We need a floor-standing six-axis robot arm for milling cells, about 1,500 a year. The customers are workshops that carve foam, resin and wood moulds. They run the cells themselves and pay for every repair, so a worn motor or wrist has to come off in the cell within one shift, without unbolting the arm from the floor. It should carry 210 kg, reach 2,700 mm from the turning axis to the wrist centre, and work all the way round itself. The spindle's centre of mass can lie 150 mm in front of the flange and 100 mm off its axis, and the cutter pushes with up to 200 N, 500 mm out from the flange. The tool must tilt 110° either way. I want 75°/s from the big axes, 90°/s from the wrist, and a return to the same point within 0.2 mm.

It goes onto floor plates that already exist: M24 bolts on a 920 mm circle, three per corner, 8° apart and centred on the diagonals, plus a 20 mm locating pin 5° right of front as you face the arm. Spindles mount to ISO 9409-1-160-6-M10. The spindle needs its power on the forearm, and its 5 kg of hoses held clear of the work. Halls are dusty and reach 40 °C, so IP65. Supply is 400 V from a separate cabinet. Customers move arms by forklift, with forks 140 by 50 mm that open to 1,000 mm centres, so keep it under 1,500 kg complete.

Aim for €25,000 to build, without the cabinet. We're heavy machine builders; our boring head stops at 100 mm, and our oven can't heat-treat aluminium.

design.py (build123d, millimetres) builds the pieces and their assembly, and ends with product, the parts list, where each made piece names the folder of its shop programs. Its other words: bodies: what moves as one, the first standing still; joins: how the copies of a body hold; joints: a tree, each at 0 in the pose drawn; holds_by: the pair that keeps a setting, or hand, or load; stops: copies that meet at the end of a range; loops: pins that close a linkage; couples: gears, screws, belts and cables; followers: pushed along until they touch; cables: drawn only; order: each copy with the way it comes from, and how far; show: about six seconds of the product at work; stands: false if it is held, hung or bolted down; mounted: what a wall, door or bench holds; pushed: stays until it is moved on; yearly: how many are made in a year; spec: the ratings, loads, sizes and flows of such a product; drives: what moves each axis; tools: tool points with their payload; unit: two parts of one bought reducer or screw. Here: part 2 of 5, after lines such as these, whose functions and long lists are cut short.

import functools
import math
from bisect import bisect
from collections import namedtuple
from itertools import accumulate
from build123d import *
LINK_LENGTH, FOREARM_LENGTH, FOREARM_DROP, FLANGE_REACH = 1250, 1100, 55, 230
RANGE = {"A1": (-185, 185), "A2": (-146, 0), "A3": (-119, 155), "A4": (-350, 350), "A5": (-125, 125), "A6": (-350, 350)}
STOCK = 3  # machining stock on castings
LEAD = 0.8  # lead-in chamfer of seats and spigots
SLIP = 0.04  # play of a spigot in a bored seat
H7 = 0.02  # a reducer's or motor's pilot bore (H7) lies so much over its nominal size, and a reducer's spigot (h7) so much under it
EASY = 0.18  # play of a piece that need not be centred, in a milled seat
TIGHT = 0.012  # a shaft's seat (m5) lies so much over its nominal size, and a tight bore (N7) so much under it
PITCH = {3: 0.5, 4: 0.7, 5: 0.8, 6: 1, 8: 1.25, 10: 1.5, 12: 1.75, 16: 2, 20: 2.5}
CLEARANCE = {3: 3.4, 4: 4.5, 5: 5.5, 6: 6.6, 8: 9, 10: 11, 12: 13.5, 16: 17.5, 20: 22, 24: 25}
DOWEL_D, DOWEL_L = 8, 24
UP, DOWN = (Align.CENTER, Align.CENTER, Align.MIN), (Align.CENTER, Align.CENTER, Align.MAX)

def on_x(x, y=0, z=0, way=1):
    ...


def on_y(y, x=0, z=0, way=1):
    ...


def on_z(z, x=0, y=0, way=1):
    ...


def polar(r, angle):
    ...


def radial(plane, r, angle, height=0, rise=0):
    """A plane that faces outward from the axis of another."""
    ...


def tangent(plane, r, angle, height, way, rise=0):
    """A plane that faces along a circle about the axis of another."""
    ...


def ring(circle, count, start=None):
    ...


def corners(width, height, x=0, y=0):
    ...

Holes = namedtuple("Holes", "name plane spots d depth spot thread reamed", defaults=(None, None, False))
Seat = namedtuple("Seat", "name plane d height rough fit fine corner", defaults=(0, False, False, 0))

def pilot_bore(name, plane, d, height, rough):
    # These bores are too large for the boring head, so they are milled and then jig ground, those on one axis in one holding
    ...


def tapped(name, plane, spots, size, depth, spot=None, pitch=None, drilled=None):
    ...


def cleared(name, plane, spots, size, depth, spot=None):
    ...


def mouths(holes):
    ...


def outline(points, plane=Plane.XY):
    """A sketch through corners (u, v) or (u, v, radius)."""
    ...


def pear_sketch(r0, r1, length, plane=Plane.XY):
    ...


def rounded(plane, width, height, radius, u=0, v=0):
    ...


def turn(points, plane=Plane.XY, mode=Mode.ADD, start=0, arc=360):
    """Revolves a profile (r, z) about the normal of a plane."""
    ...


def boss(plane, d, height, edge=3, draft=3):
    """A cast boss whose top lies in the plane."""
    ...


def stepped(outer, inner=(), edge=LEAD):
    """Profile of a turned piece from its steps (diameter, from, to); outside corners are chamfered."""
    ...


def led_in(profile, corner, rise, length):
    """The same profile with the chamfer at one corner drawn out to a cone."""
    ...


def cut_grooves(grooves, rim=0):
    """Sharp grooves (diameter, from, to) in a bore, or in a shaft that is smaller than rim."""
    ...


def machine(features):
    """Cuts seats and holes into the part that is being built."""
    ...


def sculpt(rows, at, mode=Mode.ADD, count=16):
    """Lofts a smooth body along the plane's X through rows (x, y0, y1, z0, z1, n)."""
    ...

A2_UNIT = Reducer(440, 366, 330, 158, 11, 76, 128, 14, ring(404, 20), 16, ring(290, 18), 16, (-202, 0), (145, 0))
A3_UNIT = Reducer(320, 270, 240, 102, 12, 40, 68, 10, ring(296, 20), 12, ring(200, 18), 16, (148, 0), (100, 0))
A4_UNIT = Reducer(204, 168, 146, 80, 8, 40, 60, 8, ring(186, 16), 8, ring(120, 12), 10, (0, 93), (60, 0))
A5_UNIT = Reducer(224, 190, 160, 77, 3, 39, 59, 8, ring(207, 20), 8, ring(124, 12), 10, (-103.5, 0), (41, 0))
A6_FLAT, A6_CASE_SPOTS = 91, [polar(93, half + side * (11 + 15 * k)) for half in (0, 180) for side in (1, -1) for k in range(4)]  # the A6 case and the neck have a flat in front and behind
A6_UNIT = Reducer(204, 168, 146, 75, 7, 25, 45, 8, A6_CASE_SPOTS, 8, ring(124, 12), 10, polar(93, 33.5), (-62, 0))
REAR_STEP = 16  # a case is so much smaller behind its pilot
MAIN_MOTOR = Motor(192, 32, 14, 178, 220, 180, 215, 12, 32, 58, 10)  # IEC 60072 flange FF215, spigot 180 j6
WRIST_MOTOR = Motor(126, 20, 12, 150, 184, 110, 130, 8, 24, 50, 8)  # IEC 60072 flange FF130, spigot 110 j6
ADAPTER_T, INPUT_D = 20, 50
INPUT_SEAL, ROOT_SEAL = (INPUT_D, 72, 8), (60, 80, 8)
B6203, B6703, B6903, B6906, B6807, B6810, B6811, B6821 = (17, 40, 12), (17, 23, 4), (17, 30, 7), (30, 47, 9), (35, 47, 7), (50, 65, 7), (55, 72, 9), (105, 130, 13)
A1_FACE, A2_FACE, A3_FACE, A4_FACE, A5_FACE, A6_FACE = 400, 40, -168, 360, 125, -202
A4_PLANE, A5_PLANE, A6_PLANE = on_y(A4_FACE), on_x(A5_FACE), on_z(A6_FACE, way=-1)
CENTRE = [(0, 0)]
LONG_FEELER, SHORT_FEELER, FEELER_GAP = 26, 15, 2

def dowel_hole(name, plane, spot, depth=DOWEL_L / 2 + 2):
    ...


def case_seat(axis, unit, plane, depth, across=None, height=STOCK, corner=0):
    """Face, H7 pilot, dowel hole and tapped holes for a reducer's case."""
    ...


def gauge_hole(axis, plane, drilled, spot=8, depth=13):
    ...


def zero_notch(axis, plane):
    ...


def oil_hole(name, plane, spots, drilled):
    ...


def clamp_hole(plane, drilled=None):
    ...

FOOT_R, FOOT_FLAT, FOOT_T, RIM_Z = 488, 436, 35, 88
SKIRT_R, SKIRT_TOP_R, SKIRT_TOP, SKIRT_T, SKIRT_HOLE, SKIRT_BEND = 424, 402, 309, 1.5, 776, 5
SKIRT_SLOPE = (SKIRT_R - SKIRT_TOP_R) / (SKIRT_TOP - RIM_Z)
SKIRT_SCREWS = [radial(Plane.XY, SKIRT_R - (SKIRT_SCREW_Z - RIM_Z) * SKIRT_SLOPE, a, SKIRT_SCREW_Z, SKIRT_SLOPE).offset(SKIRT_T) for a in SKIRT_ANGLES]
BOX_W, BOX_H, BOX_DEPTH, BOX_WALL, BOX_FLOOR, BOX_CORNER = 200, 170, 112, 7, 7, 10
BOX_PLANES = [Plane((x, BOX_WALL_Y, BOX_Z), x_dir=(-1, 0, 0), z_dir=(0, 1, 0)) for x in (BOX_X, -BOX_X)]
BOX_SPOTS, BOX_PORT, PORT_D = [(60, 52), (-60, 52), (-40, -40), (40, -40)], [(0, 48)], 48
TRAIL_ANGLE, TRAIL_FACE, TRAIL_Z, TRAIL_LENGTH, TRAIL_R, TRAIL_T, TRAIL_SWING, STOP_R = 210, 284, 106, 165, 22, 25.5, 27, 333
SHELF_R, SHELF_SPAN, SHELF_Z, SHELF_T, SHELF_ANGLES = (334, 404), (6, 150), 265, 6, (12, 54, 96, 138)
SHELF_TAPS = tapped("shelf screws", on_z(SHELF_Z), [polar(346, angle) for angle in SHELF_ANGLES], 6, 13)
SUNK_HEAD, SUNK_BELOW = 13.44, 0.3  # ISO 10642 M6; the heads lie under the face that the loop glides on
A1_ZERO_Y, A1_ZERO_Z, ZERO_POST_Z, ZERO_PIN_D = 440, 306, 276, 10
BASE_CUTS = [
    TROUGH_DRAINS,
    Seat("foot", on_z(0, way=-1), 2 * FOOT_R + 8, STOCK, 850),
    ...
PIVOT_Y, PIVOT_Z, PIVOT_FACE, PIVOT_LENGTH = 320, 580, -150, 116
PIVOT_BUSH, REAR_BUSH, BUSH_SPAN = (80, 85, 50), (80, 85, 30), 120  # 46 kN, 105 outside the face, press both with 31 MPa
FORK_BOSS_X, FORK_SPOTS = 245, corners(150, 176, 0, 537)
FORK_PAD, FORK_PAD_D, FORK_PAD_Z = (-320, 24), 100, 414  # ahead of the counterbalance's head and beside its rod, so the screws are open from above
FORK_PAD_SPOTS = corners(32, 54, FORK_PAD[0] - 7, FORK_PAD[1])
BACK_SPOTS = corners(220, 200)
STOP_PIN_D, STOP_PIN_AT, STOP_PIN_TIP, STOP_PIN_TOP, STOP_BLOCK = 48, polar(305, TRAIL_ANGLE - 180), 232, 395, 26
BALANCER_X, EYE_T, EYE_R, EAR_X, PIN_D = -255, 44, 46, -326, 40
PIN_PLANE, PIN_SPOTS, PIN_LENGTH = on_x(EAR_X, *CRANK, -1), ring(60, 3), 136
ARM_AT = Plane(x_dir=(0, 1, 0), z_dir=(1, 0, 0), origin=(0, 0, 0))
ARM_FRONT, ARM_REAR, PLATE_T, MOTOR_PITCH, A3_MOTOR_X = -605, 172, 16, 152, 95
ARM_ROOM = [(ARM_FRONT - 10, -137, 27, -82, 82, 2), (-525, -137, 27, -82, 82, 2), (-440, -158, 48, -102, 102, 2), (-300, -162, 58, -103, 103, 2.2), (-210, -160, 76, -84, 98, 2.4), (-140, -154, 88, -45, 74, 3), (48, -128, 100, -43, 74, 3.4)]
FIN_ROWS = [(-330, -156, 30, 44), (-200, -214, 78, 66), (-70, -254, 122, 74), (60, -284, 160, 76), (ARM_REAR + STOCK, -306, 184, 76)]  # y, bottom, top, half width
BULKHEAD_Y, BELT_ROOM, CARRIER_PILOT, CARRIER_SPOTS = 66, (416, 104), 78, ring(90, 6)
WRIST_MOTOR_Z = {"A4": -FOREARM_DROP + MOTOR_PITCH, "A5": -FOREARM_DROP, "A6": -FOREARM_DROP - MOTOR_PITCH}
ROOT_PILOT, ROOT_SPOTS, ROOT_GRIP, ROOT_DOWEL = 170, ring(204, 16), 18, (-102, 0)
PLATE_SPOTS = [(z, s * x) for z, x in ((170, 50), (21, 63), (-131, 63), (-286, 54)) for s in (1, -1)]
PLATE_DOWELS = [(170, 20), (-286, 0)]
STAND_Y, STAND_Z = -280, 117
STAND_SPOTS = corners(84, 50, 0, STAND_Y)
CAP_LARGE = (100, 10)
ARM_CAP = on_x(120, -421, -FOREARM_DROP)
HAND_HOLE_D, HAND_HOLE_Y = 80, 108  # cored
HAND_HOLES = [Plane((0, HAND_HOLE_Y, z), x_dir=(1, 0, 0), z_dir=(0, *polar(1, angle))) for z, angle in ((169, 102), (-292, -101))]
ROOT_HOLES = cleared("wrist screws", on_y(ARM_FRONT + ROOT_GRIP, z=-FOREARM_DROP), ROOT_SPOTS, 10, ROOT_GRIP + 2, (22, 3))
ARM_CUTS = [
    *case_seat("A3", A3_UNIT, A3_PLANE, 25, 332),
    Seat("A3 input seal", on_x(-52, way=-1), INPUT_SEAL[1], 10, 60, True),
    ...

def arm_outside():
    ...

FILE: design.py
@functools.cache
def arm_room():
    with BuildPart() as room:
        sculpt(ARM_ROOM, ARM_AT)
        extrude(outline([(-240, -120), (-200, -186, 30), (44, -258, 14), (44, -100)], on_x(0)), 44, both=True)
        extrude(rounded(on_y(BULKHEAD_Y + STOCK), *BELT_ROOM, 30, -FOREARM_DROP), ARM_REAR - BULKHEAD_Y + 10)
        for z, d in zip(WRIST_MOTOR_Z.values(), (40, 60, 40)):
            with Locations(on_y(30, z=z)):
                Cylinder(d / 2, 45, align=UP)
        turn([(0, -130), (170, -130), (167, A3_FACE + A3_UNIT.seat - STOCK), (132, A3_FACE + A3_UNIT.seat - STOCK), (130, -62, 3), (30, -62), (30, 87), (85, 87), (85, 125), (0, 125)], on_x(0))
        with Locations(ARM_CAP.offset(10)):
            Cylinder(45, 60, align=DOWN)
        for plane in HAND_HOLES:
            turn(stepped([(HAND_HOLE_D, -46, 0), (HAND_HOLE_D + 12, 0, 10)], edge=1), plane)
    return room.part


@functools.cache
def arm_casting():
    with BuildPart() as arm:
        add(arm_outside())
        add(arm_room(), mode=Mode.SUBTRACT)
        scallop = extrude(outline([(90, 2), (90, 60, 20), (122, 92), (122, 2)], Plane.XZ), 11.5, both=True, mode=Mode.PRIVATE)
        with Locations(ROOT_HOLES.plane):
            with PolarLocations(0, len(ROOT_SPOTS), 180 / len(ROOT_SPOTS)):
                add(scallop, mode=Mode.SUBTRACT)
    return arm.part


def make_arm_housing():
    with BuildPart() as arm:
        add(arm_casting())
        split(bisect_by=on_y(ARM_REAR), keep=Keep.BOTTOM)
        machine(ARM_CUTS)
    return arm.part


# ---------------------------------------------------------------- wrist housings (origin at the wrist centre, +y toward the elbow)
WRIST_AT = Plane(x_dir=(0, 1, 0), z_dir=(0, 0, 1), origin=(0, 0, 0))
WRIST_REAR = A4_FACE - A4_UNIT.seat
# y, right, left, half height, fullness
WRIST_ROWS = [(0, 154, 130, 74, 7), (60, 154, 130, 82, 6.5), (120, 142, 130, 89, 5), (180, 114, 128, 95, 3.4), (230, 104, 118, 99, 2.5), (270, 103, 105, 101, 2.1), (WRIST_REAR + STOCK, 103, 103, 102, 2)]
BELT_CHEEK, BELT_CHEEK_R, THIN_CHEEK, THIN_CHEEK_R = (-135, -64), 80, 158, 97
CROSS_Y, CROSS_CAP_X, GEAR_ROOM = 203.5, 114, 97  # half a millimetre short of the wrist belts' centres
BEARING_U, JOURNAL_U, JOURNAL_T, JOURNAL_D, CHEEK_ROOM = 64, 76, 8, 130, 132  # distances from the mitre gears' apex
JOURNAL_CIRCLE = 118
JOURNAL_SPOTS = [polar(JOURNAL_CIRCLE / 2, angle) for angle in range(60, 301, 30)]  # the ring is open where the A6 belt leaves for its tunnel
COVER_SPOTS, BEARING_PLATE_SPOTS, CUP_SPOTS = ring(146, 4), ring(116, 4), ring(76, 4)
BEARING_PLATE_D, BEARING_PLATE_PILOT, BEARING_PLATE_Y, BEARING_PLATE_T, PLUG_D = 132, 100, CROSS_Y + 60, 15, 60
CROSS_CUP_U, CROSS_ROOM, TUNNEL_U, TUNNEL_H = 72, 94, (83, 127), 92
# Each belt's toothed tension roller runs inside its loop, so the belt is never bent backward. It turns on an eccentric, which lifts one strand
# by 5 to 15 into a bay of the tunnel, and whose screw is reached through the window behind the cheek cover.
ROLLER_W, ROLLER_U, ROLLER_Y, ROLLER_Z, ECCENTRIC = 18, 85, 87, 16.3, 5
ROLLER_BAY = [(-82, 40), (2, 54, 30), (86, 40)]  # along the tunnel from the roller, and from the tunnel's middle
ROLLER_TAPS = tapped("tension rollers", on_x(-ROLLER_U, ECCENTRIC, way=-1), [(ROLLER_Y, ROLLER_Z), (CROSS_Y - ROLLER_Y, -ROLLER_Z)], 8, 18, (16, 3))
WINDOW, WINDOW_Y = (48, 68, 8), 107
TUNNEL_DRAIN = tapped("tunnel drain", on_z(2 - BELT_CHEEK_R, -sum(TUNNEL_U) / 2, way=-1), CENTRE, 12, 16, (22, 3), 1.5, 19)  # oil that passes a seal leaves here, and shows
SWIVEL_X, SWIVEL_SEAL, NECK_R, CUP_D, CUP_Z = -61, (105, 130, 7), 102, 60, -110
SUPPORT_U = -SWIVEL_X - SWIVEL_SEAL[2] - B6821[2]
SWIVEL_FACE, NECK_FACE = A5_FACE - A5_UNIT.seat, A6_FACE + A6_UNIT.seat
NECK_ROOF = A6_FACE + A6_UNIT.length + 1  # the oil room's roof lies close on the A6 case, which leaves 12 of wall under the A5 case's seat
SWIVEL_PROFILE = [(0, SWIVEL_X - STOCK), (74, SWIVEL_X - STOCK), (74, SWIVEL_X + 4), (99, -14, 120), (112, 36, 90), (112, SWIVEL_FACE + STOCK), (0, SWIVEL_FACE + STOCK)]
NECK_PROFILE = [(0, -40), (50, -40), (54, -92, 24), (NECK_R, -119, 14), (NECK_R, NECK_FACE - STOCK), (0, NECK_FACE - STOCK)]
NECK_ROWS = [(36, -26, 40, -70, 70, 3), (70, -46, 56, -80, 80, 3), (100, -62, 66, -88, 88, 2.6), (132, -88, 88, -97, 97, 2)]  # depth, left, right, back, front, fullness
NECK_SWEEP = [(56, 72), (60, 90), (NECK_R + 3, 116), (NECK_R + 3, FLANGE_REACH + 6)]
# The neck meets two buffers half a degree past each end of A5's range, and the casting only when these are pressed to half their height.
NECK_SWING, NECK_BUFFER = RANGE["A5"][1] + 3, (30, 15)
A5_BUFFERS = [tapped("A5 buffer", Plane(pad.origin, z_dir=-pad.z_dir), CENTRE, 10, 13, (34, 16)) for side in (1, -1) for lean in (35, -35)
              for pad in [radial(radial(on_x(0), 0, 180 + side * (RANGE["A5"][1] + 0.5)), NECK_R + NECK_BUFFER[1], 90 - 90 * side + lean, 138)]]
A5_CARRIER_HOLES = cleared("A5 carrier screws", A5_PLANE.offset(19), A5_UNIT.carrier_spots, 10, 21, (22, 15))
A5_ZERO_R, A5_ZERO_X, A6_ZERO_Z = 107, 119, -138
A5_GAUGE = gauge_hole("A5", on_x(A5_ZERO_X + FEELER_GAP + SHORT_FEELER, A5_ZERO_R), 18, 24, 15)
A6_GAUGE = gauge_hole("A6", radial(on_z(A6_ZERO_Z), NECK_R - 2, 0), 22)
# The gear room and the A4 reducer share one oil bath, and the swivel housing and the A5 and A6 reducers another; each is filled from above and drained below.
WRIST_OIL = [oil_hole(name, on_z(side * 96, 0, CROSS_Y + 24, side), CENTRE, 50) for name, side in (("wrist oil filler", 1), ("wrist oil drain", -1))]
FILLER_PAD, FILLER_PAD_SIZE = on_z(107, -10), (54, 36)
SWIVEL_OIL = [oil_hole("swivel oil filler", FILLER_PAD.offset(-3), CENTRE, 36), oil_hole("swivel oil drain", radial(on_z(A6_ZERO_Z), NECK_R + 2, 180), CENTRE, 28)]
WRIST_CUTS = [
    *case_seat("A4", A4_UNIT, A4_PLANE, 18),
    Seat("bearing plate seat", on_y(BEARING_PLATE_Y), BEARING_PLATE_D + 1, 14, GEAR_ROOM - 3), Seat("bearing plate pilot", on_y(BEARING_PLATE_Y - 7), BEARING_PLATE_PILOT, 7, GEAR_ROOM - 3, True),
    tapped("bearing plate screws", on_y(BEARING_PLATE_Y), BEARING_PLATE_SPOTS, 5, 10),
    Seat("cover face", on_x(BELT_CHEEK[0], way=-1), 2 * BELT_CHEEK_R + 2, STOCK, 120),
    Seat("pulley room", on_x(-JOURNAL_U, way=-1), CHEEK_ROOM, -BELT_CHEEK[0] - JOURNAL_U, 98, True),
    pilot_bore("journal bore", on_x(BELT_CHEEK[1] + 1, way=-1), B6821[0], JOURNAL_U + BELT_CHEEK[1] + 1, 98),  # it carries the support bearing's load
    tapped("journal screws", on_x(-JOURNAL_U, way=-1), JOURNAL_SPOTS, 5, 10), tapped("cover screws", on_x(BELT_CHEEK[0], way=-1), COVER_SPOTS, 5, 13),
    Seat("bearing cap face", on_x(BELT_CHEEK[0], CROSS_Y, way=-1), 110, STOCK, CROSS_ROOM - 2 * STOCK),
    Seat("cross pulley room", on_x(-CROSS_CUP_U, CROSS_Y, way=-1), CROSS_ROOM, -BELT_CHEEK[0] - CROSS_CUP_U, CUP_D - 2 * STOCK, True),
    Seat("cross cup bore", on_x(-51, CROSS_Y, way=-1), CUP_D, CROSS_CUP_U - 51, CUP_D - 2 * STOCK, True), tapped("cross cup screws", on_x(-CROSS_CUP_U, CROSS_Y, way=-1), CUP_SPOTS, 5, 12),
    Seat("large cap face", on_x(CROSS_CAP_X, CROSS_Y), 122, 18, GEAR_ROOM - 2), Seat("large cap bore", on_x(CROSS_CAP_X - CAP_LARGE[1], CROSS_Y), *CAP_LARGE, GEAR_ROOM - 2, True),
    Seat("centring plug bore", on_x(A5_FACE - 1), PLUG_D, THIN_CHEEK - A5_FACE + 1, PLUG_D - 2 * STOCK, True, fine=True),
    A5_CARRIER_HOLES, dowel_hole("A5 carrier", on_x(THIN_CHEEK), A5_UNIT.carrier_dowel, THIN_CHEEK - A5_FACE + 2), A5_GAUGE, ROLLER_TAPS, TUNNEL_DRAIN, *A5_BUFFERS, *WRIST_OIL]
SWIVEL_CUTS = [
    *case_seat("A5", A5_UNIT, A5_PLANE, 18, 228, 30, 2), *case_seat("A6", A6_UNIT, A6_PLANE, 18, 232),
    Seat("A6 case relief", on_z(NECK_ROOF, way=-1), A6_UNIT.body - REAR_STEP + 4, STOCK, 98),
    Seat("seal face", on_x(SWIVEL_X, way=-1), 160, STOCK, 120),
    Seat("support bearing", on_x(-SUPPORT_U, way=-1), B6821[1] - 0.06, -SWIVEL_X - SUPPORT_U, 122, True),  # R7, which stays tight in warm aluminium
    Seat("cup face", on_z(CUP_Z, way=-1), 96, STOCK, CUP_D - 2 * STOCK), Seat("cup bore", on_z(-58, way=-1), CUP_D, -CUP_Z - 58, CUP_D - 2 * STOCK, True),
    tapped("cup screws", on_z(CUP_Z, way=-1), CUP_SPOTS, 5, 10), Holes("oil passages", on_z(NECK_ROOF, way=-1), [(18, 56), (18, -56)], 10, 72), A6_GAUGE, *SWIVEL_OIL]


@functools.cache
def wrist_outside():
    with BuildPart() as cheek:
        extrude(pear_sketch(BELT_CHEEK_R, 56, CROSS_Y, Plane((BELT_CHEEK[0], 0, 0), x_dir=(0, 0, -1), z_dir=(1, 0, 0))), BELT_CHEEK[1] - BELT_CHEEK[0] + 11, dir=(1, 0, 0))
        fillet(cheek.faces().sort_by(Axis.X)[0].edges(), 2)
    with BuildPart() as wrist:
        sculpt([(y, -right, left, -half, half, n) for y, right, left, half, n in WRIST_ROWS], WRIST_AT, count=12)
        add(cheek.part)
        boss(on_x(BELT_CHEEK[0] - STOCK, way=-1), 2 * BELT_CHEEK_R - 6, 6, 1)
        boss(on_x(BELT_CHEEK[0] - STOCK, CROSS_Y, way=-1), 104, 6, 1)
        turn([(0, 110), (THIN_CHEEK_R, 110), (THIN_CHEEK_R, THIN_CHEEK, 8), (0, THIN_CHEEK)], on_x(0))
        boss(on_x(CROSS_CAP_X + STOCK, CROSS_Y), 116, 40, 1, 8)
        # the room in which the swivel housing and its neck swing
        turn([(0, BELT_CHEEK[1]), (83, BELT_CHEEK[1]), (92, -44), (116, -41, 3), (116, A5_ZERO_X + 2), (104, A5_FACE + 1), (80, A5_FACE + 1), (79, A5_FACE - STOCK), (0, A5_FACE - STOCK)], on_x(0), Mode.SUBTRACT)
        Box(110, 224, 20, mode=Mode.SUBTRACT)
        turn([(r, -x) for x, r in NECK_SWEEP] + [(r, x) for x, r in NECK_SWEEP[::-1]], on_x(0), Mode.SUBTRACT, 190 - NECK_SWING, 2 * NECK_SWING - 20)
        for side in (1, -1):
            throat, shoulder, rim, end = ((x + 0.5, r) for x, r in NECK_SWEEP)
            turn([(0, throat[1]), throat, shoulder, (*rim, 18), end, (0, end[1])], radial(on_x(0), 0, 180 + side * NECK_SWING), Mode.SUBTRACT)
            neck = Plane(origin=(0, 0, 0), x_dir=(0, *polar(1, 180 + side * NECK_SWING)), z_dir=(1, 0, 0))
            extrude(outline([(54, -78), (94, -105, 6), (125, -105), (125, 105), (94, 105, 6), (54, 78)], neck), 55, both=True, mode=Mode.SUBTRACT)
            extrude(rounded(neck, 66, 212, 3, 127), 32, both=True, mode=Mode.SUBTRACT)
    return wrist.part


@functools.cache
def wrist_room():
    with BuildPart() as room:
        cup, pulleys = CUP_D / 2 - STOCK, CROSS_ROOM / 2 - STOCK
        turn([(0, 125), (GEAR_ROOM / 2, 125), (GEAR_ROOM / 2, -52, 4), (cup, -52), (cup, -CROSS_CUP_U - STOCK), (pulleys, -CROSS_CUP_U - STOCK), (pulleys, -145), (0, -145)], on_x(0, CROSS_Y))
        turn([(0, CROSS_Y), (GEAR_ROOM / 2 + 1, CROSS_Y), (GEAR_ROOM / 2 + 1, 255), (47, 258), (47, 277), (79, 277), (80, WRIST_REAR + 10), (0, WRIST_REAR + 10)], on_y(0))
        extrude(rounded(on_y(0, -sum(TUNNEL_U) / 2), TUNNEL_H, TUNNEL_U[1] - TUNNEL_U[0], 4), CROSS_Y)  # belt tunnel
        for (y, _), side, u in zip(ROLLER_TAPS.spots, (1, -1), TUNNEL_U):
            extrude(outline([(y + side * along, side * out, *r) for along, out, *r in ROLLER_BAY], on_x(-u - side, way=-1)), side * (ROLLER_W + 4))
        with Locations(*mouths(ROLLER_TAPS)):
            Cylinder(7.5, 5, mode=Mode.SUBTRACT)
        turn([(0, -50), (49, -50), (49, -JOURNAL_U - STOCK), (63, -JOURNAL_U - STOCK), (63, -145), (0, -145)], on_x(0))
    return room.part


@functools.cache
def wrist_casting():
    with BuildPart() as wrist:
        add(wrist_outside())
        add(wrist_room(), mode=Mode.SUBTRACT)
        with Locations(on_x(100)):
            Cylinder(PLUG_D / 2 - STOCK, 70, align=UP, mode=Mode.SUBTRACT)
    return wrist.part


def make_wrist_body():
    with BuildPart() as wrist:
        add(wrist_casting())
        extrude(rounded(Plane.XY, 25, 184, 10, A5_FACE - 12.5), 100, both=True, mode=Mode.SUBTRACT)  # face for the A5 carrier, with run-outs for the cutter
        extrude(rounded(on_x(1 - TUNNEL_U[1], WINDOW_Y, way=-1), *WINDOW), 12, mode=Mode.SUBTRACT)
        machine(WRIST_CUTS)
    return wrist.part


@functools.cache
def swivel_outside():
    with BuildPart() as swivel:
        turn(NECK_PROFILE, start=90)
        # web between barrel and neck, with an arched pad at the front and the back
        sculpt(NECK_ROWS, Plane((0, 0, 0), x_dir=(0, 0, -1), z_dir=(0, -1, 0)), count=6)
        Box(400, 2 * A6_FLAT, 400, mode=Mode.INTERSECT)
        turn(SWIVEL_PROFILE, on_x(0))
        extrude(rounded(FILLER_PAD, *FILLER_PAD_SIZE, 4), -30, taper=-2)
        extrude(outline([(-29, NECK_FACE + 2), (-29, -98, 28), (29, -98, 28), (29, NECK_FACE + 2)], Plane.XZ), A6_FLAT + 7, both=True)
        extrude(outline([(-19, NECK_FACE + 2), (-19, -116, 18), (19, -116, 18), (19, NECK_FACE + 2)], on_x(-80)), 77 - NECK_R)  # pad for the drain plug
    return swivel.part


@functools.cache
def swivel_room():
    with BuildPart() as room:
        turn([(0, -65), (61, -65), (61, -36), (80, -5, 30), (86, 40), (90, 42), (91, 78), (0, 78)], on_x(0))
        with Locations((0, 0, -62)):
            Box(82, 200, 60, align=DOWN, mode=Mode.SUBTRACT)  # floor under the A6 gear
        turn([(0, 0), (49, 0), (49, -48), (38, -61), (27, -61), (27, CUP_Z - STOCK), (49, CUP_Z - STOCK), (50, NECK_ROOF - STOCK), (79, NECK_ROOF - STOCK), (80, NECK_FACE - 10), (0, NECK_FACE - 10)], start=90)
    return room.part


@functools.cache
def swivel_casting():
    with BuildPart() as swivel:
        add(swivel_outside())
        add(swivel_room(), mode=Mode.SUBTRACT)
    return swivel.part


def make_swivel_housing():
    with BuildPart() as swivel:
        add(swivel_casting())
        machine(SWIVEL_CUTS)
    return swivel.part


# ---------------------------------------------------------------- skirt, connection boxes and trailing stop
LID_T, LID_SPOTS = 4, corners(184, 154)
SOCKET_Y, SOCKET_SPOTS, SOCKET_WINDOW = 16, corners(130, 32), (108, 35)  # panel cut-out for a size 24 B heavy-duty connector
DATA_SPOTS, DATA_WINDOW = corners(28, 28), 21  # panel cut-out for an M23 signal socket
BOARD, BOARD_Y, BOARD_Z = (150, 84, 1.6), -30, 22
BOARD_SPOTS = [(70, 37), (-70, 37), (-63, -32), (63, -32), (0, 0)]
BOARD_PLUGS, BOARD_INLET = [(21 * k - 52.5, 30) for k in range(6)], (0, -32)
BOX_HOLES = cleared("fixing screws", on_z(BOX_FLOOR - 1), BOX_SPOTS, 8, BOX_FLOOR, (15, 2))
BOX_POSTS = tapped("board screws", on_z(BOARD_Z, 0, BOARD_Y), BOARD_SPOTS, 3, 8, (12, 3))
BOX_CUTS = [BOX_HOLES, BOX_POSTS, Holes("harness port", on_z(BOX_FLOOR), BOX_PORT, PORT_D, BOX_FLOOR + 2), tapped("lid screws", on_z(BOX_DEPTH), LID_SPOTS, 5, 14)]
SKIRT_HOLES, SKIRT_GAP, HEM_GAP = [cleared("skirt screw", plane, CENTRE, 6, 4)._replace(d=7) for plane in SKIRT_SCREWS], 3, 1.5
SKIRT_DRAIN = Holes("drain", radial(Plane.XY, SKIRT_R - 10 * SKIRT_SLOPE, 272, RIM_Z + 10, SKIRT_SLOPE).offset(SKIRT_T), CENTRE, 7, 4)
REAR_SKIRT_CUTS, FRONT_SKIRT_CUTS = SKIRT_HOLES[:4] + [Holes("harness port", plane.offset(-38), BOX_PORT, PORT_D, 30) for plane in BOX_PLANES], SKIRT_HOLES[4:] + [SKIRT_DRAIN]
BASE_CUTS += [tapped("skirt screw", plane.offset(-SKIRT_T), CENTRE, 6, 18) for plane in SKIRT_SCREWS]
MAIN_LEAD, WRIST_LEAD, SIGNAL_LEAD, EARTH_LEAD = 14, 11, 7, 5
# The leads that each box's sleeve grips, as (diameter, radius, angle): A1 to A6, then the spindle's and two earth leads
LEAD_ANGLES = (240, 180, 120, 60, 0, 300)
POWER_WAYS = [(MAIN_LEAD if k < 3 else WRIST_LEAD, 15, a) for k, a in enumerate(LEAD_ANGLES)] + [(WRIST_LEAD, 0, 0), (EARTH_LEAD, 18, 30), (EARTH_LEAD, 18, 330)]
DATA_WAYS = [(SIGNAL_LEAD, 9, a) for a in LEAD_ANGLES]
TRAIL_PIN, TRAIL_WASHER = 25, (25, 44, 4)
TRAIL_CUTS = [Holes("pivot", on_z(TRAIL_T), CENTRE, TRAIL_PIN, TRAIL_T + 3, reamed=True)]
SHELF_HOLES, SHELF_SINK = cleared("shelf screws", on_z(SHELF_T), SHELF_TAPS.spots, 6, SHELF_T + 1), SUNK_HEAD + 2 * SUNK_BELOW
STOP_PIN_PROFILE = [(0, STOP_PIN_TIP), (7, STOP_PIN_TIP), ((STOP_PIN_D - EASY) / 2, STOP_PIN_TIP + 33), ((STOP_PIN_D - EASY) / 2, STOP_PIN_TOP - 1), (STOP_PIN_D / 2 - 1, STOP_PIN_TOP), (0, STOP_PIN_TOP)]
STOP_PIN_TAP = tapped("pin screw", on_z(STOP_PIN_TOP), CENTRE, 12, 20)
ZERO_PIN_PROFILE = stepped([(ZERO_PIN_D + 0.04, ZERO_POST_Z - 16, ZERO_POST_Z), (15, ZERO_POST_Z, A1_ZERO_Z)])
ZERO_PIN_NOTCH = zero_notch("A1", on_z(A1_ZERO_Z))

def skirt_half(side, cuts):
    """The front half comes off forward, for the oil plugs, the trailing stop and the cable loop."""
    lean = math.atan(SKIRT_SLOPE)
    out, top, hem_r, hem_z = SKIRT_T / math.cos(lean), SKIRT_TOP + SKIRT_T, SKIRT_R - HEM_GAP * SKIRT_SLOPE, RIM_Z + HEM_GAP
    with BuildPart() as skirt:
        turn([(hem_r, hem_z), (hem_r + SKIRT_T * math.cos(lean), hem_z + SKIRT_T * math.sin(lean)), (SKIRT_TOP_R + out - SKIRT_T * SKIRT_SLOPE, top, SKIRT_BEND + SKIRT_T),
              (SKIRT_HOLE / 2, top), (SKIRT_HOLE / 2, SKIRT_TOP), (SKIRT_TOP_R, SKIRT_TOP, SKIRT_BEND)])
        split(bisect_by=on_y(side * SKIRT_GAP / 2, way=side))
        machine(cuts)
    return skirt.part


def make_rear_skirt():
    return skirt_half(1, REAR_SKIRT_CUTS)


def make_front_skirt():
    return skirt_half(-1, FRONT_SKIRT_CUTS)


@functools.cache
def box_casting():
    rim = on_z(BOX_DEPTH + STOCK)
    with BuildPart() as box:
        extrude(rounded(rim, BOX_W, BOX_H, 13), -BOX_DEPTH - STOCK, taper=1.5)
        x, y = BOX_W / 2 - BOX_WALL, BOX_H / 2 - BOX_WALL
        half = [(x, y - BOX_CORNER), (x - BOX_CORNER, y), (BOX_CORNER - x, y), (-x, y - BOX_CORNER)]
        extrude(outline([(side * u, side * v, 8) for side in (1, -1) for u, v in half], rim), BOX_FLOOR - BOX_DEPTH - STOCK, taper=1.5, mode=Mode.SUBTRACT)
        with Locations(*[(x, y + BOARD_Y, 2) for x, y in BOARD_SPOTS]):
            Cone(5, 3.8, BOARD_Z, align=UP)
    return box.part


def make_connection_box():
    with BuildPart() as box:
        add(box_casting())
        split(bisect_by=on_z(BOX_DEPTH), keep=Keep.BOTTOM)
        machine(BOX_CUTS)
    return box.part


LID_CUTS = [tapped("connector screws", on_z(LID_T, 0, SOCKET_Y), SOCKET_SPOTS, 4, LID_T + 2)]
DATA_LID_CUTS = [tapped("socket screws", on_z(LID_T, 0, SOCKET_Y), DATA_SPOTS, 3, LID_T + 2)]


def cut_sheet(shape, thickness, holes=(), windows=()):
    """A flat piece from an outline, round holes (diameter, spots) and windows."""
    with BuildSketch() as flat:
        add(shape)
        for d, spots in holes:
            with Locations(*spots):
                Circle(d / 2, mode=Mode.SUBTRACT)
        for window in windows:
            add(window, mode=Mode.SUBTRACT)
    extrude(flat.sketch, thickness)


def make_box_lid():
    with BuildPart() as lid:
        cut_sheet(rounded(Plane.XY, BOX_W, BOX_H, 13), LID_T, [(CLEARANCE[5] + 0.3, LID_SPOTS)], [rounded(Plane.XY, *SOCKET_WINDOW, 3, 0, SOCKET_Y)])
        machine(LID_CUTS)
    return lid.part


def make_data_lid():
    with BuildPart() as lid:
        cut_sheet(rounded(Plane.XY, BOX_W, BOX_H, 13), LID_T, [(CLEARANCE[5] + 0.3, LID_SPOTS), (DATA_WINDOW, [(0, SOCKET_Y)])])
        machine(DATA_LID_CUTS)
    return lid.part


def make_glide_shelf():
    start, end = SHELF_SPAN
    with BuildSketch() as band:
        with BuildLine():
            inner, outer = (CenterArc((0, 0), r, start, end - start, mode=Mode.PRIVATE) for r in SHELF_R)
            add([inner, outer])
            Line(inner @ 0, outer @ 0)
            Line(inner @ 1, outer @ 1)
        make_face()
        fillet(band.vertices(), 10)
    with BuildPart() as shelf:
        cut_sheet(band.sketch, SHELF_T)
        machine([SHELF_HOLES])
        with Locations(*mouths(SHELF_HOLES)):
            Cone(0, SHELF_SINK / 2, SHELF_SINK / 2, align=DOWN, mode=Mode.SUBTRACT)
    return shelf.part


def make_stop_pin():
    with BuildPart() as pin:
        turn(STOP_PIN_PROFILE)
        machine([STOP_PIN_TAP])
    return pin.part


def make_zero_pin():
    with BuildPart() as pin:
        turn(ZERO_PIN_PROFILE)
        machine([ZERO_PIN_NOTCH])
    return pin.part


def make_resolver_board():
    with BuildPart() as board:
        cut_sheet(outline(corners(*BOARD[:2])), BOARD[2], [(3.2, BOARD_SPOTS)])
    return board.part


def make_trailing_stop():
    with BuildPart() as lever:
        extrude(pear_sketch(TRAIL_R, TRAIL_R, TRAIL_LENGTH), TRAIL_T)
        machine(TRAIL_CUTS)
    return lever.part


# ---------------------------------------------------------------- pieces on the column
ADAPTER_PILOT = 120
ADAPTER_CUTS = [Seat("shaft hole", on_z(-5), INPUT_D + 8, ADAPTER_T + 5), pilot_bore("motor pilot", on_z(ADAPTER_T - 5), MAIN_MOTOR.spigot, 5, INPUT_D + 8),
                Seat("seal seat", on_z(ADAPTER_T - 5 - INPUT_SEAL[2] - 1), INPUT_SEAL[1], INPUT_SEAL[2] + 1, INPUT_D + 8, True),
                cleared("motor screws", on_z(ADAPTER_T), ring(MAIN_MOTOR.circle, 4), 12, ADAPTER_T + 2)]
SEGMENT_R, SEGMENT_T, SEGMENT_HALF, SEGMENT_TURN, SEGMENT_GRIP = (185, 238), 66, 55, 162, 40
SEGMENT_SPOTS = [p for p in A2_UNIT.case_spots if abs(math.degrees(math.atan2(p[1], p[0]))) < SEGMENT_HALF]
SEGMENT_HOLES = cleared("case screws", on_z(SEGMENT_GRIP), SEGMENT_SPOTS, 16, SEGMENT_GRIP + 2, (26, SEGMENT_T - SEGMENT_GRIP + 1))
SEGMENT_BUFFERS = [tapped("buffer", tangent(Plane.XY, 216, way * SEGMENT_HALF, 45, way, 0.025), CENTRE, 10, 17) for way in (1, -1)]
SEGMENT_CUTS = [SEGMENT_HOLES, *SEGMENT_BUFFERS]
COVER, COVER_T, COVER_PORT = (250, 232), 3, (-50, 30)
POCKET, POCKET_WALL, POCKET_R, POCKET_Z = (180, 360, 90), 6, 12, 548
POCKET_WINDOWS = [(x, -10, 52, 200) for x in (-40, 36)]
BRACKET_T, SPACER_LENGTH = 10, 44
RIGHT_BRACKET = (250, 226)
LEFT_BRACKET_X, LEFT_BRACKET_Y, LEFT_BRACKET_TOE, LEFT_BRACKET_TOP, LEFT_BRACKET_W, LEFT_BRACKET_BEND = -428, 50, -270, 606, 200, 16
LEFT_BRACKET_HOLES = Holes("screws", on_z(FORK_PAD_Z + BRACKET_T), FORK_PAD_SPOTS, CLEARANCE[16] + 0.5, BRACKET_T + 1)
GUSSET = [(20, 0), (142, 0), (142, 14), (14, 150), (0, 150), (0, 20)]  # lets the left bracket carry half the robot on a fork
SPACER_PROFILE = stepped([(38, 0, SPACER_LENGTH)], [(CLEARANCE[16], 0, SPACER_LENGTH)])


def make_motor_adapter():
    with BuildPart() as adapter:
        extrude(rounded(Plane.XY, MAIN_MOTOR.square, MAIN_MOTOR.square, MAIN_MOTOR.corner), ADAPTER_T)
        turn(stepped([(ADAPTER_PILOT - H7, -4, 4)]))
        machine(ADAPTER_CUTS)
    return adapter.part


def segment_blank(stock):
    inner, outer = SEGMENT_R
    with BuildPart() as segment:
        turn([(inner - stock / 44, -stock), (outer + stock / 44, -stock), (outer - 1.5, SEGMENT_T, 4), (inner + 1.5, SEGMENT_T, 2)], start=-SEGMENT_HALF - 2, arc=2 * SEGMENT_HALF + 4)
        for end in SEGMENT_BUFFERS:
            split(bisect_by=end.plane, keep=Keep.BOTTOM)
    return segment.part


def make_stop_segment():
    with BuildPart() as segment:
        add(segment_blank(0))
        machine(SEGMENT_CUTS)
    return segment.part


def make_column_cover():
    with BuildPart() as cover:
        cut_sheet(rounded(Plane.XY, *COVER, 14), COVER_T, [(CLEARANCE[6] + 0.4, BACK_SPOTS), (40, [COVER_PORT])])
    return cover.part


def make_fork_pocket():
    width, length, height = POCKET
    with BuildPart() as pocket:
        extrude(rounded(Plane.XZ, width, height, POCKET_R), length / 2, both=True)
        extrude(rounded(Plane.XZ, width - 2 * POCKET_WALL, height - 2 * POCKET_WALL, POCKET_R - POCKET_WALL), length / 2, both=True, mode=Mode.SUBTRACT)
        for x, y, across, along in POCKET_WINDOWS:
            extrude(rounded(Plane.XY, across, along, 8, x, y), height, mode=Mode.SUBTRACT)
    return pocket.part


def make_right_bracket():
    with BuildPart() as bracket:
        cut_sheet(rounded(Plane.XY, *RIGHT_BRACKET, 12, 0, 537), BRACKET_T, [(CLEARANCE[16] + 0.5, FORK_SPOTS)])
    return bracket.part


def make_left_bracket():
    x, z, t = LEFT_BRACKET_X, FORK_PAD_Z, BRACKET_T
    with BuildPart() as bracket:
        side = outline([(LEFT_BRACKET_TOE, z), (LEFT_BRACKET_TOE, z + t), (x + t, z + t, LEFT_BRACKET_BEND), (x + t, LEFT_BRACKET_TOP), (x, LEFT_BRACKET_TOP), (x, z, LEFT_BRACKET_BEND + t)], Plane.XZ.offset(-LEFT_BRACKET_Y))
        extrude(side, LEFT_BRACKET_W / 2, both=True)
        machine([LEFT_BRACKET_HOLES])
    return bracket.part


def make_gusset():
    with BuildPart() as gusset:
        cut_sheet(outline(GUSSET), BRACKET_T)
    return gusset.part


def make_spacer():
    with BuildPart() as spacer:
        turn(SPACER_PROFILE)
    return spacer.part


# ---------------------------------------------------------------- counterbalance (z from the trunnion toward the link
# The rod side holds oil at 120 bar with the link upright and 153 bar with it level: 27 to 35 kN on the 180 crank, 6 kN m at most.
# A fast stroke gives the nitrogen no time to cool: 178 bar at 20 C, 194 at 40 C and 206 bar, or 46 kN, at 55 C.
# The bursting disc is set to 300 bar, of which that is 69 %; accumulator, gauge, seals and bearings are sized to suit.
BORE, HEAD_PILOT, ROD_D, BARREL_D, BARREL_ENDS, COLLAR_W, COLLAR_R = 70, 100, 45, 170, (-170, 190), 100, 101
O_RING_GLAND, BORE_END = (8, 2.4), BARREL_ENDS[1] - 9  # a 3 cord is squeezed by 20 %
SEAL_LEAD = 5  # lead-ins of 20 degrees to ISO 5597, for the piston's seal into the barrel and for the rod into its seal
SEAL_RISE = round(SEAL_LEAD * math.tan(math.radians(20)), 1)
HEAD_T, ACCUMULATOR_Y, ACCUMULATOR_D, BOOT_D = 45, 160, 108, 64
HEAD_Z = BARREL_ENDS[1] + HEAD_T
BARREL_SPOTS, CAP_T = ring(138, 8), 18
BARREL_STEPS = stepped([(BARREL_D + 6, BARREL_ENDS[0], -COLLAR_W / 2), (BARREL_D + 0.08, -COLLAR_W / 2, COLLAR_W / 2), (BARREL_D - 2, COLLAR_W / 2, BARREL_ENDS[1])],
                       [(BORE, BARREL_ENDS[0], BORE_END), (HEAD_PILOT, BORE_END, BARREL_ENDS[1] - O_RING_GLAND[1]), (HEAD_PILOT + O_RING_GLAND[0], BARREL_ENDS[1] - O_RING_GLAND[1], BARREL_ENDS[1])], 0.5)
BARREL_PROFILE = led_in(BARREL_STEPS, (BORE / 2, BORE_END), SEAL_RISE, SEAL_LEAD)
BARREL_CUTS = [tapped("cap screws", on_z(BARREL_ENDS[0], way=-1), BARREL_SPOTS, 10, 24), tapped("head screws", on_z(BARREL_ENDS[1]), BARREL_SPOTS, 10, 24)]
END_CAP_PROFILE = stepped([(BARREL_D + 6, BARREL_ENDS[0] - CAP_T, BARREL_ENDS[0]), (BORE - 0.2, BARREL_ENDS[0], BARREL_ENDS[0] + 5)])
END_CAP_HOLES = cleared("cap screws", on_z(BARREL_ENDS[0] - CAP_T, way=-1), BARREL_SPOTS, 10, CAP_T + 2)
BREATHER_HOLE = tapped("breather", on_z(BARREL_ENDS[0] - CAP_T, 0, -28, -1), CENTRE, 12, 13, pitch=1.5, drilled=CAP_T + 7)
END_CAP_CUTS = [END_CAP_HOLES, BREATHER_HOLE]
ROD_SEAL, ROD_BUSH, SL045008 = (ROD_D, 60, 10), (ROD_D, 50, 40), (PIN_D, 68, 38)  # the eye's sealed roller bearing is rated 79 kN turning and 121 kN at rest
HEAD_HOLES = cleared("head screws", on_z(BARREL_ENDS[1] + CAP_T), BARREL_SPOTS, 10, CAP_T + 2, (18, HEAD_T - CAP_T + 1))
HEAD_OIL = oil_hole("oil gallery", on_y(ACCUMULATOR_Y + 29, z=HEAD_Z - 22), CENTRE, 144)._replace(spot=(25, 12))
HEAD_GAUGE = tapped("pressure gauge", on_z(HEAD_Z, 0, 115), CENTRE, 12, 11, pitch=1.5, drilled=20)
HEAD_VALVE = HEAD_GAUGE._replace(name="charging valve", plane=on_z(HEAD_Z, 0, ACCUMULATOR_Y + 2))
# Seal and back-up ring lie in a closed groove to ISO 5597; the land behind them leaves the plated rod a gap of 0.15, and the bush stands on a shoulder.
SEAL_GROOVE, SEAL_LAND, BACK_UP_T = (ROD_SEAL[1], BARREL_ENDS[1] - 1.5, BARREL_ENDS[1] + 10.5), ROD_D + 0.25, 1.5
HEAD_CUTS = [Seat("rod bush", on_z(HEAD_Z + 11 - ROD_BUSH[2]), ROD_BUSH[1], ROD_BUSH[2] + 1, 0, True), Seat("seal lands", on_z(BARREL_ENDS[1] + 17, way=-1), SEAL_LAND, 23, 0, True),
             HEAD_HOLES, HEAD_OIL, HEAD_GAUGE, HEAD_VALVE, Holes("oil port", on_z(BARREL_ENDS[1] - 6, 0, 42, -1), CENTRE, 10, 30),
             tapped("accumulator port", on_z(BARREL_ENDS[1], 0, ACCUMULATOR_Y, -1), CENTRE, 22, 14, pitch=1.5, drilled=24)]
EYE_SHANK, ROD_END, PISTON_T = -90, -551, 40  # from the eye's centre
ROD_THREAD = (24, 2, EYE_SHANK + 5, EYE_SHANK + 32)
ROD_GROUND = ROD_D - 0.08  # f7 with its 20 microns of chrome
ROD_STEPS = stepped([(30 - SLIP, ROD_END - 9, ROD_END), (ROD_GROUND, ROD_END, EYE_SHANK), (21, EYE_SHANK, ROD_THREAD[2]), (ROD_THREAD[0], *ROD_THREAD[2:])])
ROD_PROFILE = led_in(ROD_STEPS, (ROD_GROUND / 2, EYE_SHANK), SEAL_RISE, SEAL_LEAD)
ROD_CUTS = [tapped("piston screw", on_z(ROD_END - 9, way=-1), CENTRE, 16, 32)]
PISTON_D, PISTON_GROOVE, GUIDE_GROOVE = BORE - 0.3, (BORE - 10, ROD_END - 20, ROD_END - 10), (BORE - 3, ROD_END - 33.6, ROD_END - 28)
PISTON_PROFILE = stepped([(PISTON_D, ROD_END - PISTON_T, GUIDE_GROOVE[1]), GUIDE_GROOVE, (PISTON_D, GUIDE_GROOVE[2], PISTON_GROOVE[1]), PISTON_GROOVE, (PISTON_D, PISTON_GROOVE[2], ROD_END)],
                         [(CLEARANCE[16], ROD_END - PISTON_T, ROD_END - 10), (30, ROD_END - 10, ROD_END - O_RING_GLAND[1]), (30 + O_RING_GLAND[0], ROD_END - O_RING_GLAND[1], ROD_END)])
EYE_OUTLINE = [(-26, EYE_SHANK), (26, EYE_SHANK), (EYE_R, -16, 40), (EYE_R, EYE_R, EYE_R - 2), (-EYE_R, EYE_R, EYE_R - 2), (-EYE_R, -16, 40)]
EYE_SEAT = Seat("bearing", on_x(-SL045008[2] / 2), SL045008[1] - 0.04, (EYE_T + SL045008[2]) / 2, 0, True)  # P7
EYE_THREAD = tapped("rod", on_z(EYE_SHANK, way=-1), CENTRE, ROD_THREAD[0], 34, pitch=ROD_THREAD[1])
EYE_CUTS = [EYE_SEAT, Seat("shoulder", on_x(-EYE_T / 2 - 1), SL045008[1] - 5, EYE_T - EYE_SEAT.height + 1), EYE_THREAD]
JOURNAL_X = (PIVOT_FACE - BALANCER_X - 2, PIVOT_FACE - BALANCER_X + BUSH_SPAN + 1)
STRAP_HOLE = clamp_hole(Plane((0, COLLAR_R - 2, 0), x_dir=(1, 0, 0), z_dir=(0, 1, 0)))._replace(depth=16, thread=(8, PITCH[8], 10))
TRUNNION_CUTS = [Seat("barrel seat", on_z(-COLLAR_W / 2 - 1), BARREL_D, COLLAR_W + 1, BARREL_D - 10, True), tapped("retaining screw", on_x(JOURNAL_X[1]), CENTRE, 16, 32), STRAP_HOLE]
RETAINER_PROFILE = stepped([(94, 0, 10)], [(CLEARANCE[16], 0, 10)])
PIN_SHANK, PIN_HEAD = (PIN_D - 0.02, 2 - PIN_LENGTH, 0), (78, 0, 8)  # ground to g6
PIN_HOLES = cleared("screws", on_z(PIN_HEAD[2]), PIN_SPOTS, 8, 10)
# Grease goes down the pin and through a cross hole into the groove of the bearing's inner ring.
PIN_NIPPLE = tapped("grease nipple", PIN_HOLES.plane, CENTRE, 10, 9, pitch=1, drilled=PIN_HEAD[2] + BALANCER_X - EAR_X + 3)
PIN_CUTS = [PIN_HOLES, PIN_NIPPLE, Holes("grease way", radial(Plane.XY, PIN_D / 2, 90, EAR_X - BALANCER_X), CENTRE, 3, PIN_D / 2 - 2)]


def make_cylinder_barrel():
    with BuildPart() as barrel:
        turn(BARREL_PROFILE)
        machine(BARREL_CUTS)
    return barrel.part


def make_cylinder_cap():
    with BuildPart() as cap:
        turn(END_CAP_PROFILE)
        machine(END_CAP_CUTS)
    return cap.part


def make_cylinder_head():
    with BuildPart() as head:
        extrude(pear_sketch(BARREL_D / 2, 40, ACCUMULATOR_Y, on_z(BARREL_ENDS[1])), HEAD_T)
        turn(stepped([(HEAD_PILOT - 0.2, BARREL_ENDS[1] - 6, HEAD_Z - 5), (BOOT_D, HEAD_Z - 5, HEAD_Z + 12)]))
        cut_grooves([SEAL_GROOVE])
        machine(HEAD_CUTS)
    return head.part


def make_piston_rod():
    with BuildPart() as rod:
        turn(ROD_PROFILE)
        machine(ROD_CUTS)
    return rod.part


def make_piston():
    with BuildPart() as piston:
        turn(PISTON_PROFILE)
    return piston.part


def make_rod_eye():
    with BuildPart() as eye:
        extrude(outline(EYE_OUTLINE, on_x(0)), EYE_T / 2, both=True)
        machine(EYE_CUTS)
    return eye.part


def trunnion_blank(stock):
    half, r = COLLAR_W / 2, (PIVOT_BUSH[0] - SLIP) / 2 + stock
    shoulder, end = JOURNAL_X[0] + stock, JOURNAL_X[1] + stock
    with BuildPart() as trunnion:
        turn([(BARREL_D / 2 - 3, -half), (COLLAR_R - 1, -half), (COLLAR_R, 0), (COLLAR_R - 1, half), (BARREL_D / 2 - 3, half), (BARREL_D / 2 - 4, 0)], start=180)
        turn([(0, 89), (48, 87), (48, shoulder - stock / 6), (r, shoulder), (r, end - LEAD), (r - LEAD, end), (0, end + stock / 3)], on_x(0))
    return trunnion.part


def make_trunnion():
    with BuildPart() as trunnion:
        add(trunnion_blank(0))
        machine(TRUNNION_CUTS)
    return trunnion.part


def make_trunnion_retainer():
    with BuildPart() as retainer:
        turn(RETAINER_PROFILE)
    return retainer.part


def make_crank_pin():
    with BuildPart() as pin:
        turn(stepped([PIN_SHANK, PIN_HEAD]))
        machine(PIN_CUTS)
    return pin.part


# ---------------------------------------------------------------- pieces on the arm housing
PLATE_OUTLINE = [(*p, 22) for p in corners(FIN_ROWS[-1][2] - FIN_ROWS[-1][1], 2 * FIN_ROWS[-1][3], (FIN_ROWS[-1][2] + FIN_ROWS[-1][1]) / 2)]
MOTOR_FACE_Y = ARM_REAR + PLATE_T
PLATE_HOLES = cleared("plate screws", on_z(PLATE_T - 9), PLATE_SPOTS, 8, PLATE_T - 7, (15, 10))
# An A4 or A6 motor is offered up 10 inward of its place, where its pulley enters the belt clear of the 3.4 teeth. It is slid out until its spigot
# drops into its slot, which gives it 4.5 inward and 1.5 outward and stays under its flange, and is pulled with 400 N while it is screwed tight.
MOTOR_ENTRY, SLIDE_IN, SLIDE_OUT, SLIDE_W = 10, 4.5, 1.5, WRIST_MOTOR.spigot + 0.2
PILOT_DEPTH, NUT_POCKET, NUT_DEPTH, NUT_T = 4.5, (28, 14, 4.5), 10, 6.5
SLIDING_Z = [WRIST_MOTOR_Z[axis] for axis in ("A4", "A6")]
INWARD = {z: math.copysign(1, -FOREARM_DROP - z) for z in SLIDING_Z}
SLOT_Z = [z + INWARD[z] * (SLIDE_IN - SLIDE_OUT) / 2 for z in SLIDING_Z]
NUT_SPOTS, SLIDE_SPOTS = ([(z + u, v) for z in row for u, v in ring(WRIST_MOTOR.circle, 4)] for row in (SLIDING_Z, SLOT_Z))
PLATE_CUTS = [pilot_bore("A5 motor pilot", on_z(PLATE_T - PILOT_DEPTH, -FOREARM_DROP), WRIST_MOTOR.spigot, PILOT_DEPTH, 0), Seat("coupling hole", on_z(-1, -FOREARM_DROP), 60, PLATE_T + 1 - PILOT_DEPTH),
              *[Seat("pulley hole", on_z(-1, z + INWARD[z] * (MOTOR_ENTRY + SLIDE_IN) / 2), 98, PLATE_T + 1) for z in SLIDING_Z], Seat("A6 hub bearing", on_z(B6810[2] + 0.3, -FOREARM_DROP, way=-1), B6810[1], B6810[2] + 0.3, 60, True),
              PLATE_HOLES, tapped("A5 motor screws", on_z(PLATE_T, -FOREARM_DROP), ring(WRIST_MOTOR.circle, 4), 8, PLATE_T + 3),
              Holes("dowel", on_z(PLATE_T), PLATE_DOWELS[:1], DOWEL_D, PLATE_T + 3, reamed=True)]
DOWEL_SLOT = (12, DOWEL_D)  # the second dowel only clocks the plate
STAND, STAND_WALL, STAND_R = (122, 100, 150), 6, 12
STAND_HOLES = cleared("stand screws", on_z(STAND_Z + STAND_WALL), STAND_SPOTS, 10, STAND_WALL + 2)
TERMINAL_BOX, TERMINAL_WALL, TERMINAL_LID = (290, 200, 152), 3, 18
TERMINAL_Y, TERMINAL_Z = STAND_Y + 69, STAND_Z + STAND[2]
TERMINAL_SPOTS, TERMINAL_LID_SPOTS = corners(40, 44, 0, STAND_Y + 8), corners(TERMINAL_BOX[0] - 18, TERMINAL_BOX[1] - 18, 0, TERMINAL_Y)
STAND_CUTS = [Holes("driver holes", on_z(TERMINAL_Z), STAND_SPOTS, 18, STAND_WALL + 2), STAND_HOLES, tapped("terminal box", on_z(TERMINAL_Z), TERMINAL_SPOTS, 6, STAND_WALL + 3)]
# The pole ends 548 behind the wrist centre, where a spindle that reaches 200 from the flange's axis passes it even at A5's full tilt
TAB_W, TAB_T, POLE_HEIGHT, POLE_D, POLE_WALL, POLE_LENGTH = 56, 12, 68, 27, 4, 240


def slide_slot(width, *spot):
    with BuildSketch(on_z(PLATE_T, *spot)) as slot:
        SlotCenterToCenter(SLIDE_IN + SLIDE_OUT, width)
    return slot.sketch


def make_motor_plate():
    with BuildPart() as plate:
        with BuildSketch():
            add(outline(PLATE_OUTLINE))
            with Locations(PLATE_DOWELS[1]):
                SlotOverall(*DOWEL_SLOT, mode=Mode.SUBTRACT)
        extrude(amount=PLATE_T)
        for z in SLOT_Z:
            extrude(slide_slot(SLIDE_W, z), -PILOT_DEPTH, mode=Mode.SUBTRACT)
        for spot in SLIDE_SPOTS:
            extrude(slide_slot(CLEARANCE[8], *spot), -PLATE_T, mode=Mode.SUBTRACT)
            extrude(rounded(Plane.XY, *NUT_POCKET, *spot), NUT_DEPTH, mode=Mode.SUBTRACT)
        machine(PLATE_CUTS)
    return plate.part


def make_stand():
    length, width, height = STAND
    section = on_x(0, STAND_Y, STAND_Z + height / 2)
    with BuildPart() as stand:
        extrude(rounded(section, width, height, STAND_R), length / 2, both=True)
        extrude(rounded(section, width - 2 * STAND_WALL, height - 2 * STAND_WALL, STAND_R - STAND_WALL), length / 2, both=True, mode=Mode.SUBTRACT)
        machine(STAND_CUTS)
    return stand.part


def make_pole_tab():
    half, top = TAB_W / 2, POLE_HEIGHT + TAB_W / 2
    with BuildPart() as tab:
        cut_sheet(outline([(-half, 0), (half, 0), (half, top, half - 1), (-half, top, half - 1)]), TAB_T, [(POLE_D + 0.4, [(0, POLE_HEIGHT)])])
    return tab.part


def make_hose_pole():
    with BuildPart() as pole:
        turn(stepped([(POLE_D, 0, POLE_LENGTH)], [(POLE_D - 2 * POLE_WALL, 0, POLE_LENGTH)], 0))
    return pole.part


# ---------------------------------------------------------------- wrist gearing (z from the mitre gears' apex
INNER_D, MIDDLE_D, OUTER_D, HUB_D = 17, 30, 45, 55
INNER_SEAT, MIDDLE_SEAT, OUTER_SEAT, HUB_SEAT = (d + TIGHT for d in (INNER_D, MIDDLE_D, OUTER_D, HUB_D))
# The mitre gears run at up to 15 m/s, so they are ground Zerol pairs in oil, shimmed to 0.12 of backlash. Their teeth are drawn straight
MODULE, ADDENDUM, DEDENDUM, BACKLASH, SHIM_T = 4, 3.3, 5, 0.06, 0.5
PILOT_U = 39  # a 6903 in the large gear carries the inner shaft
TUBE_START, BEARING_END = PILOT_U + B6903[2], BEARING_U + B6906[2]
Mitre = namedtuple("Mitre", "teeth face bore hub collar front end")
SMALL_MITRE, LARGE_MITRE = Mitre(14, 10, INNER_D, 27, 23, 24, PILOT_U - SHIM_T), Mitre(22, 13, MIDDLE_D, 42, 36, 38, BEARING_U)
# An arm belt pulls 270 N at the motor's rated torque and 580 N at the axis's peak or when the brake drops; a wrist belt 320 and 690 N.
BELT_PITCH, BELT_T, GROOVE_W, GROOVE_DEPTH, PULLEY_FLANGE, TOOTH_LEAD = 8, 2.6, 5.4, 3.4, 1.5, 1.5  # HTD 8M
Pulley = namedtuple("Pulley", "teeth bore width")
ARM_PULLEY, A6_PULLEY, A5_PULLEY = Pulley(32, HUB_D, 23), Pulley(27, MIDDLE_D, 20), Pulley(27, INNER_D, 19)
ROLLER = Pulley(22, 0, ROLLER_W - 1)
ARM_BELT_W, WRIST_BELT_W = 20, 15
SMALL_KEY, LARGE_KEY = 31.5, 57.5
A6_PULLEY_U, A5_PULLEY_U, OUTBOARD_U = 84, 105, 125
HOLLOW_END, OUTBOARD_END = A6_PULLEY_U + A6_PULLEY.width - B6903[2], OUTBOARD_U + B6203[2]
COLLAR_SEAL, TUBE_SEAL, INNER_SEAL = (35, 47, 7), (32, OUTER_D, 7), (INNER_D, 25, 4)
ELBOW_U = FOREARM_LENGTH - CROSS_Y
A4_PULLEY_Y, A6_PULLEY_Y, HUB_BEARINGS_Y, A6_HUB_Y, COUPLING_Y = 121, 147, (68, 107), 69, (104, 126, 134, MOTOR_FACE_Y)
REDUCER_SOCKET, REDUCER_SPLINE, STEADY_U, A6_BEARING_U = 30, 24, 520, 100
# The wrist plugs into the arm: each of its three shafts ends in involute teeth that slide into a hub.
# The same teeth drive the A5 and A6 reducers; the brake's 22 N m press their flanks with 6 MPa.
SPLINE_MODULE, SPLINE_PLAY, SPLINE_NECK = 0.8, 0.08, 14
A4_TEETH, A6_TEETH, A5_TEETH = 54, 35, 19
# steps and bore (diameter, from, to), middles of the keys, grooves (diameter, from, to), teeth (count, from, to),
# and the track (from, to) of a seal's lip, which is induction hardened to 55 HRC and plunge ground
Shaft = namedtuple("Shaft", "steps bore keys grooves spline track", defaults=((), None, None))
SEAL_SEAT, INNER_TRACK = (INNER_SEAL[1], TUBE_START, TUBE_START + INNER_SEAL[2]), (TUBE_START - 3, TUBE_START + 6)


def spline_d(teeth, height):
    """The diameter that lies so many modules over the pitch circle."""
    return round(SPLINE_MODULE * (teeth + 2 * height), 1)


def circlip_groove(z):
    return 16.2, z - 0.05, z + 1.05  # DIN 471 17 x 1


def plug_in(steps, bores, keys, teeth, start, end, grooves=(), track=None):
    """A long shaft whose teeth reach from start to end in the arm housing; a neck lets the hob run out."""
    neck = ELBOW_U + start - SPLINE_NECK
    steps = [*steps[:-1], (*steps[-1], neck), (spline_d(teeth, 1), neck, ELBOW_U + end)]
    return Shaft(steps, [*bores[:-1], (*bores[-1], ELBOW_U + end)], keys, [*grooves, (spline_d(teeth, -1.4), neck, ELBOW_U + start)], (teeth, ELBOW_U + start, ELBOW_U + end), track)


def pulley_seat(y):
    return HUB_SEAT, y, y + ARM_PULLEY.width


PULLEY_KEYS = [y + ARM_PULLEY.width / 2 for y in (A4_PULLEY_Y, A6_PULLEY_Y)]
A4_TUBE = plug_in([(OUTER_SEAT, 92)], [(35, 92)], [152], A4_TEETH, 42, 66)
A6_TUBE = plug_in([(MIDDLE_SEAT, TUBE_START, BEARING_END), (TUBE_SEAL[0], BEARING_END)], [SEAL_SEAT, (B6703[1] + H7, SEAL_SEAT[2])], [LARGE_KEY], A6_TEETH, 76, 98, track=(76, 87))
# Unsupported, the A5 shaft would whirl at about 2200 rpm, under its 3135; a sealed ball bearing halfway along lifts that fourfold.
# It is pressed onto the shaft against a collar and goes in and out with it; its outer ring floats in the A6 tube's honed bore.
STEADY_COLLAR, STEADY_END = (INNER_D + 1, STEADY_U - 8, STEADY_U), STEADY_U + B6703[2] + 1
A5_SHAFT = plug_in([(INNER_SEAT, 21, INNER_TRACK[1]), (INNER_D - 0.02, INNER_TRACK[1], STEADY_COLLAR[1]), STEADY_COLLAR, (INNER_SEAT, STEADY_U, STEADY_END), (INNER_D - 0.02, STEADY_END)],
                   [(0, 21)], [SMALL_KEY], A5_TEETH, 102, 122, [circlip_groove(SMALL_MITRE.front - 1)], INNER_TRACK)
HOLLOW_SHAFT = Shaft([(MIDDLE_SEAT, TUBE_START, BEARING_END), (COLLAR_SEAL[0], BEARING_END, A6_PULLEY_U), (MIDDLE_SEAT, A6_PULLEY_U, HOLLOW_END)],
                     [SEAL_SEAT, (20, SEAL_SEAT[2], HOLLOW_END)], [LARGE_KEY, A6_PULLEY_U + 6.3], track=(BEARING_END + 2, A6_PULLEY_U - 1))
CROSS_SHAFT = Shaft([(INNER_SEAT, 21, OUTBOARD_END)], [], [SMALL_KEY, A5_PULLEY_U + 9], [circlip_groove(z - 1) for z in (SMALL_MITRE.front, OUTBOARD_U)], track=INNER_TRACK)
A5_TIP, A6_TIP = A5_UNIT.length - A5_FACE - REDUCER_SOCKET, -A6_FACE - A6_UNIT.length + REDUCER_SOCKET
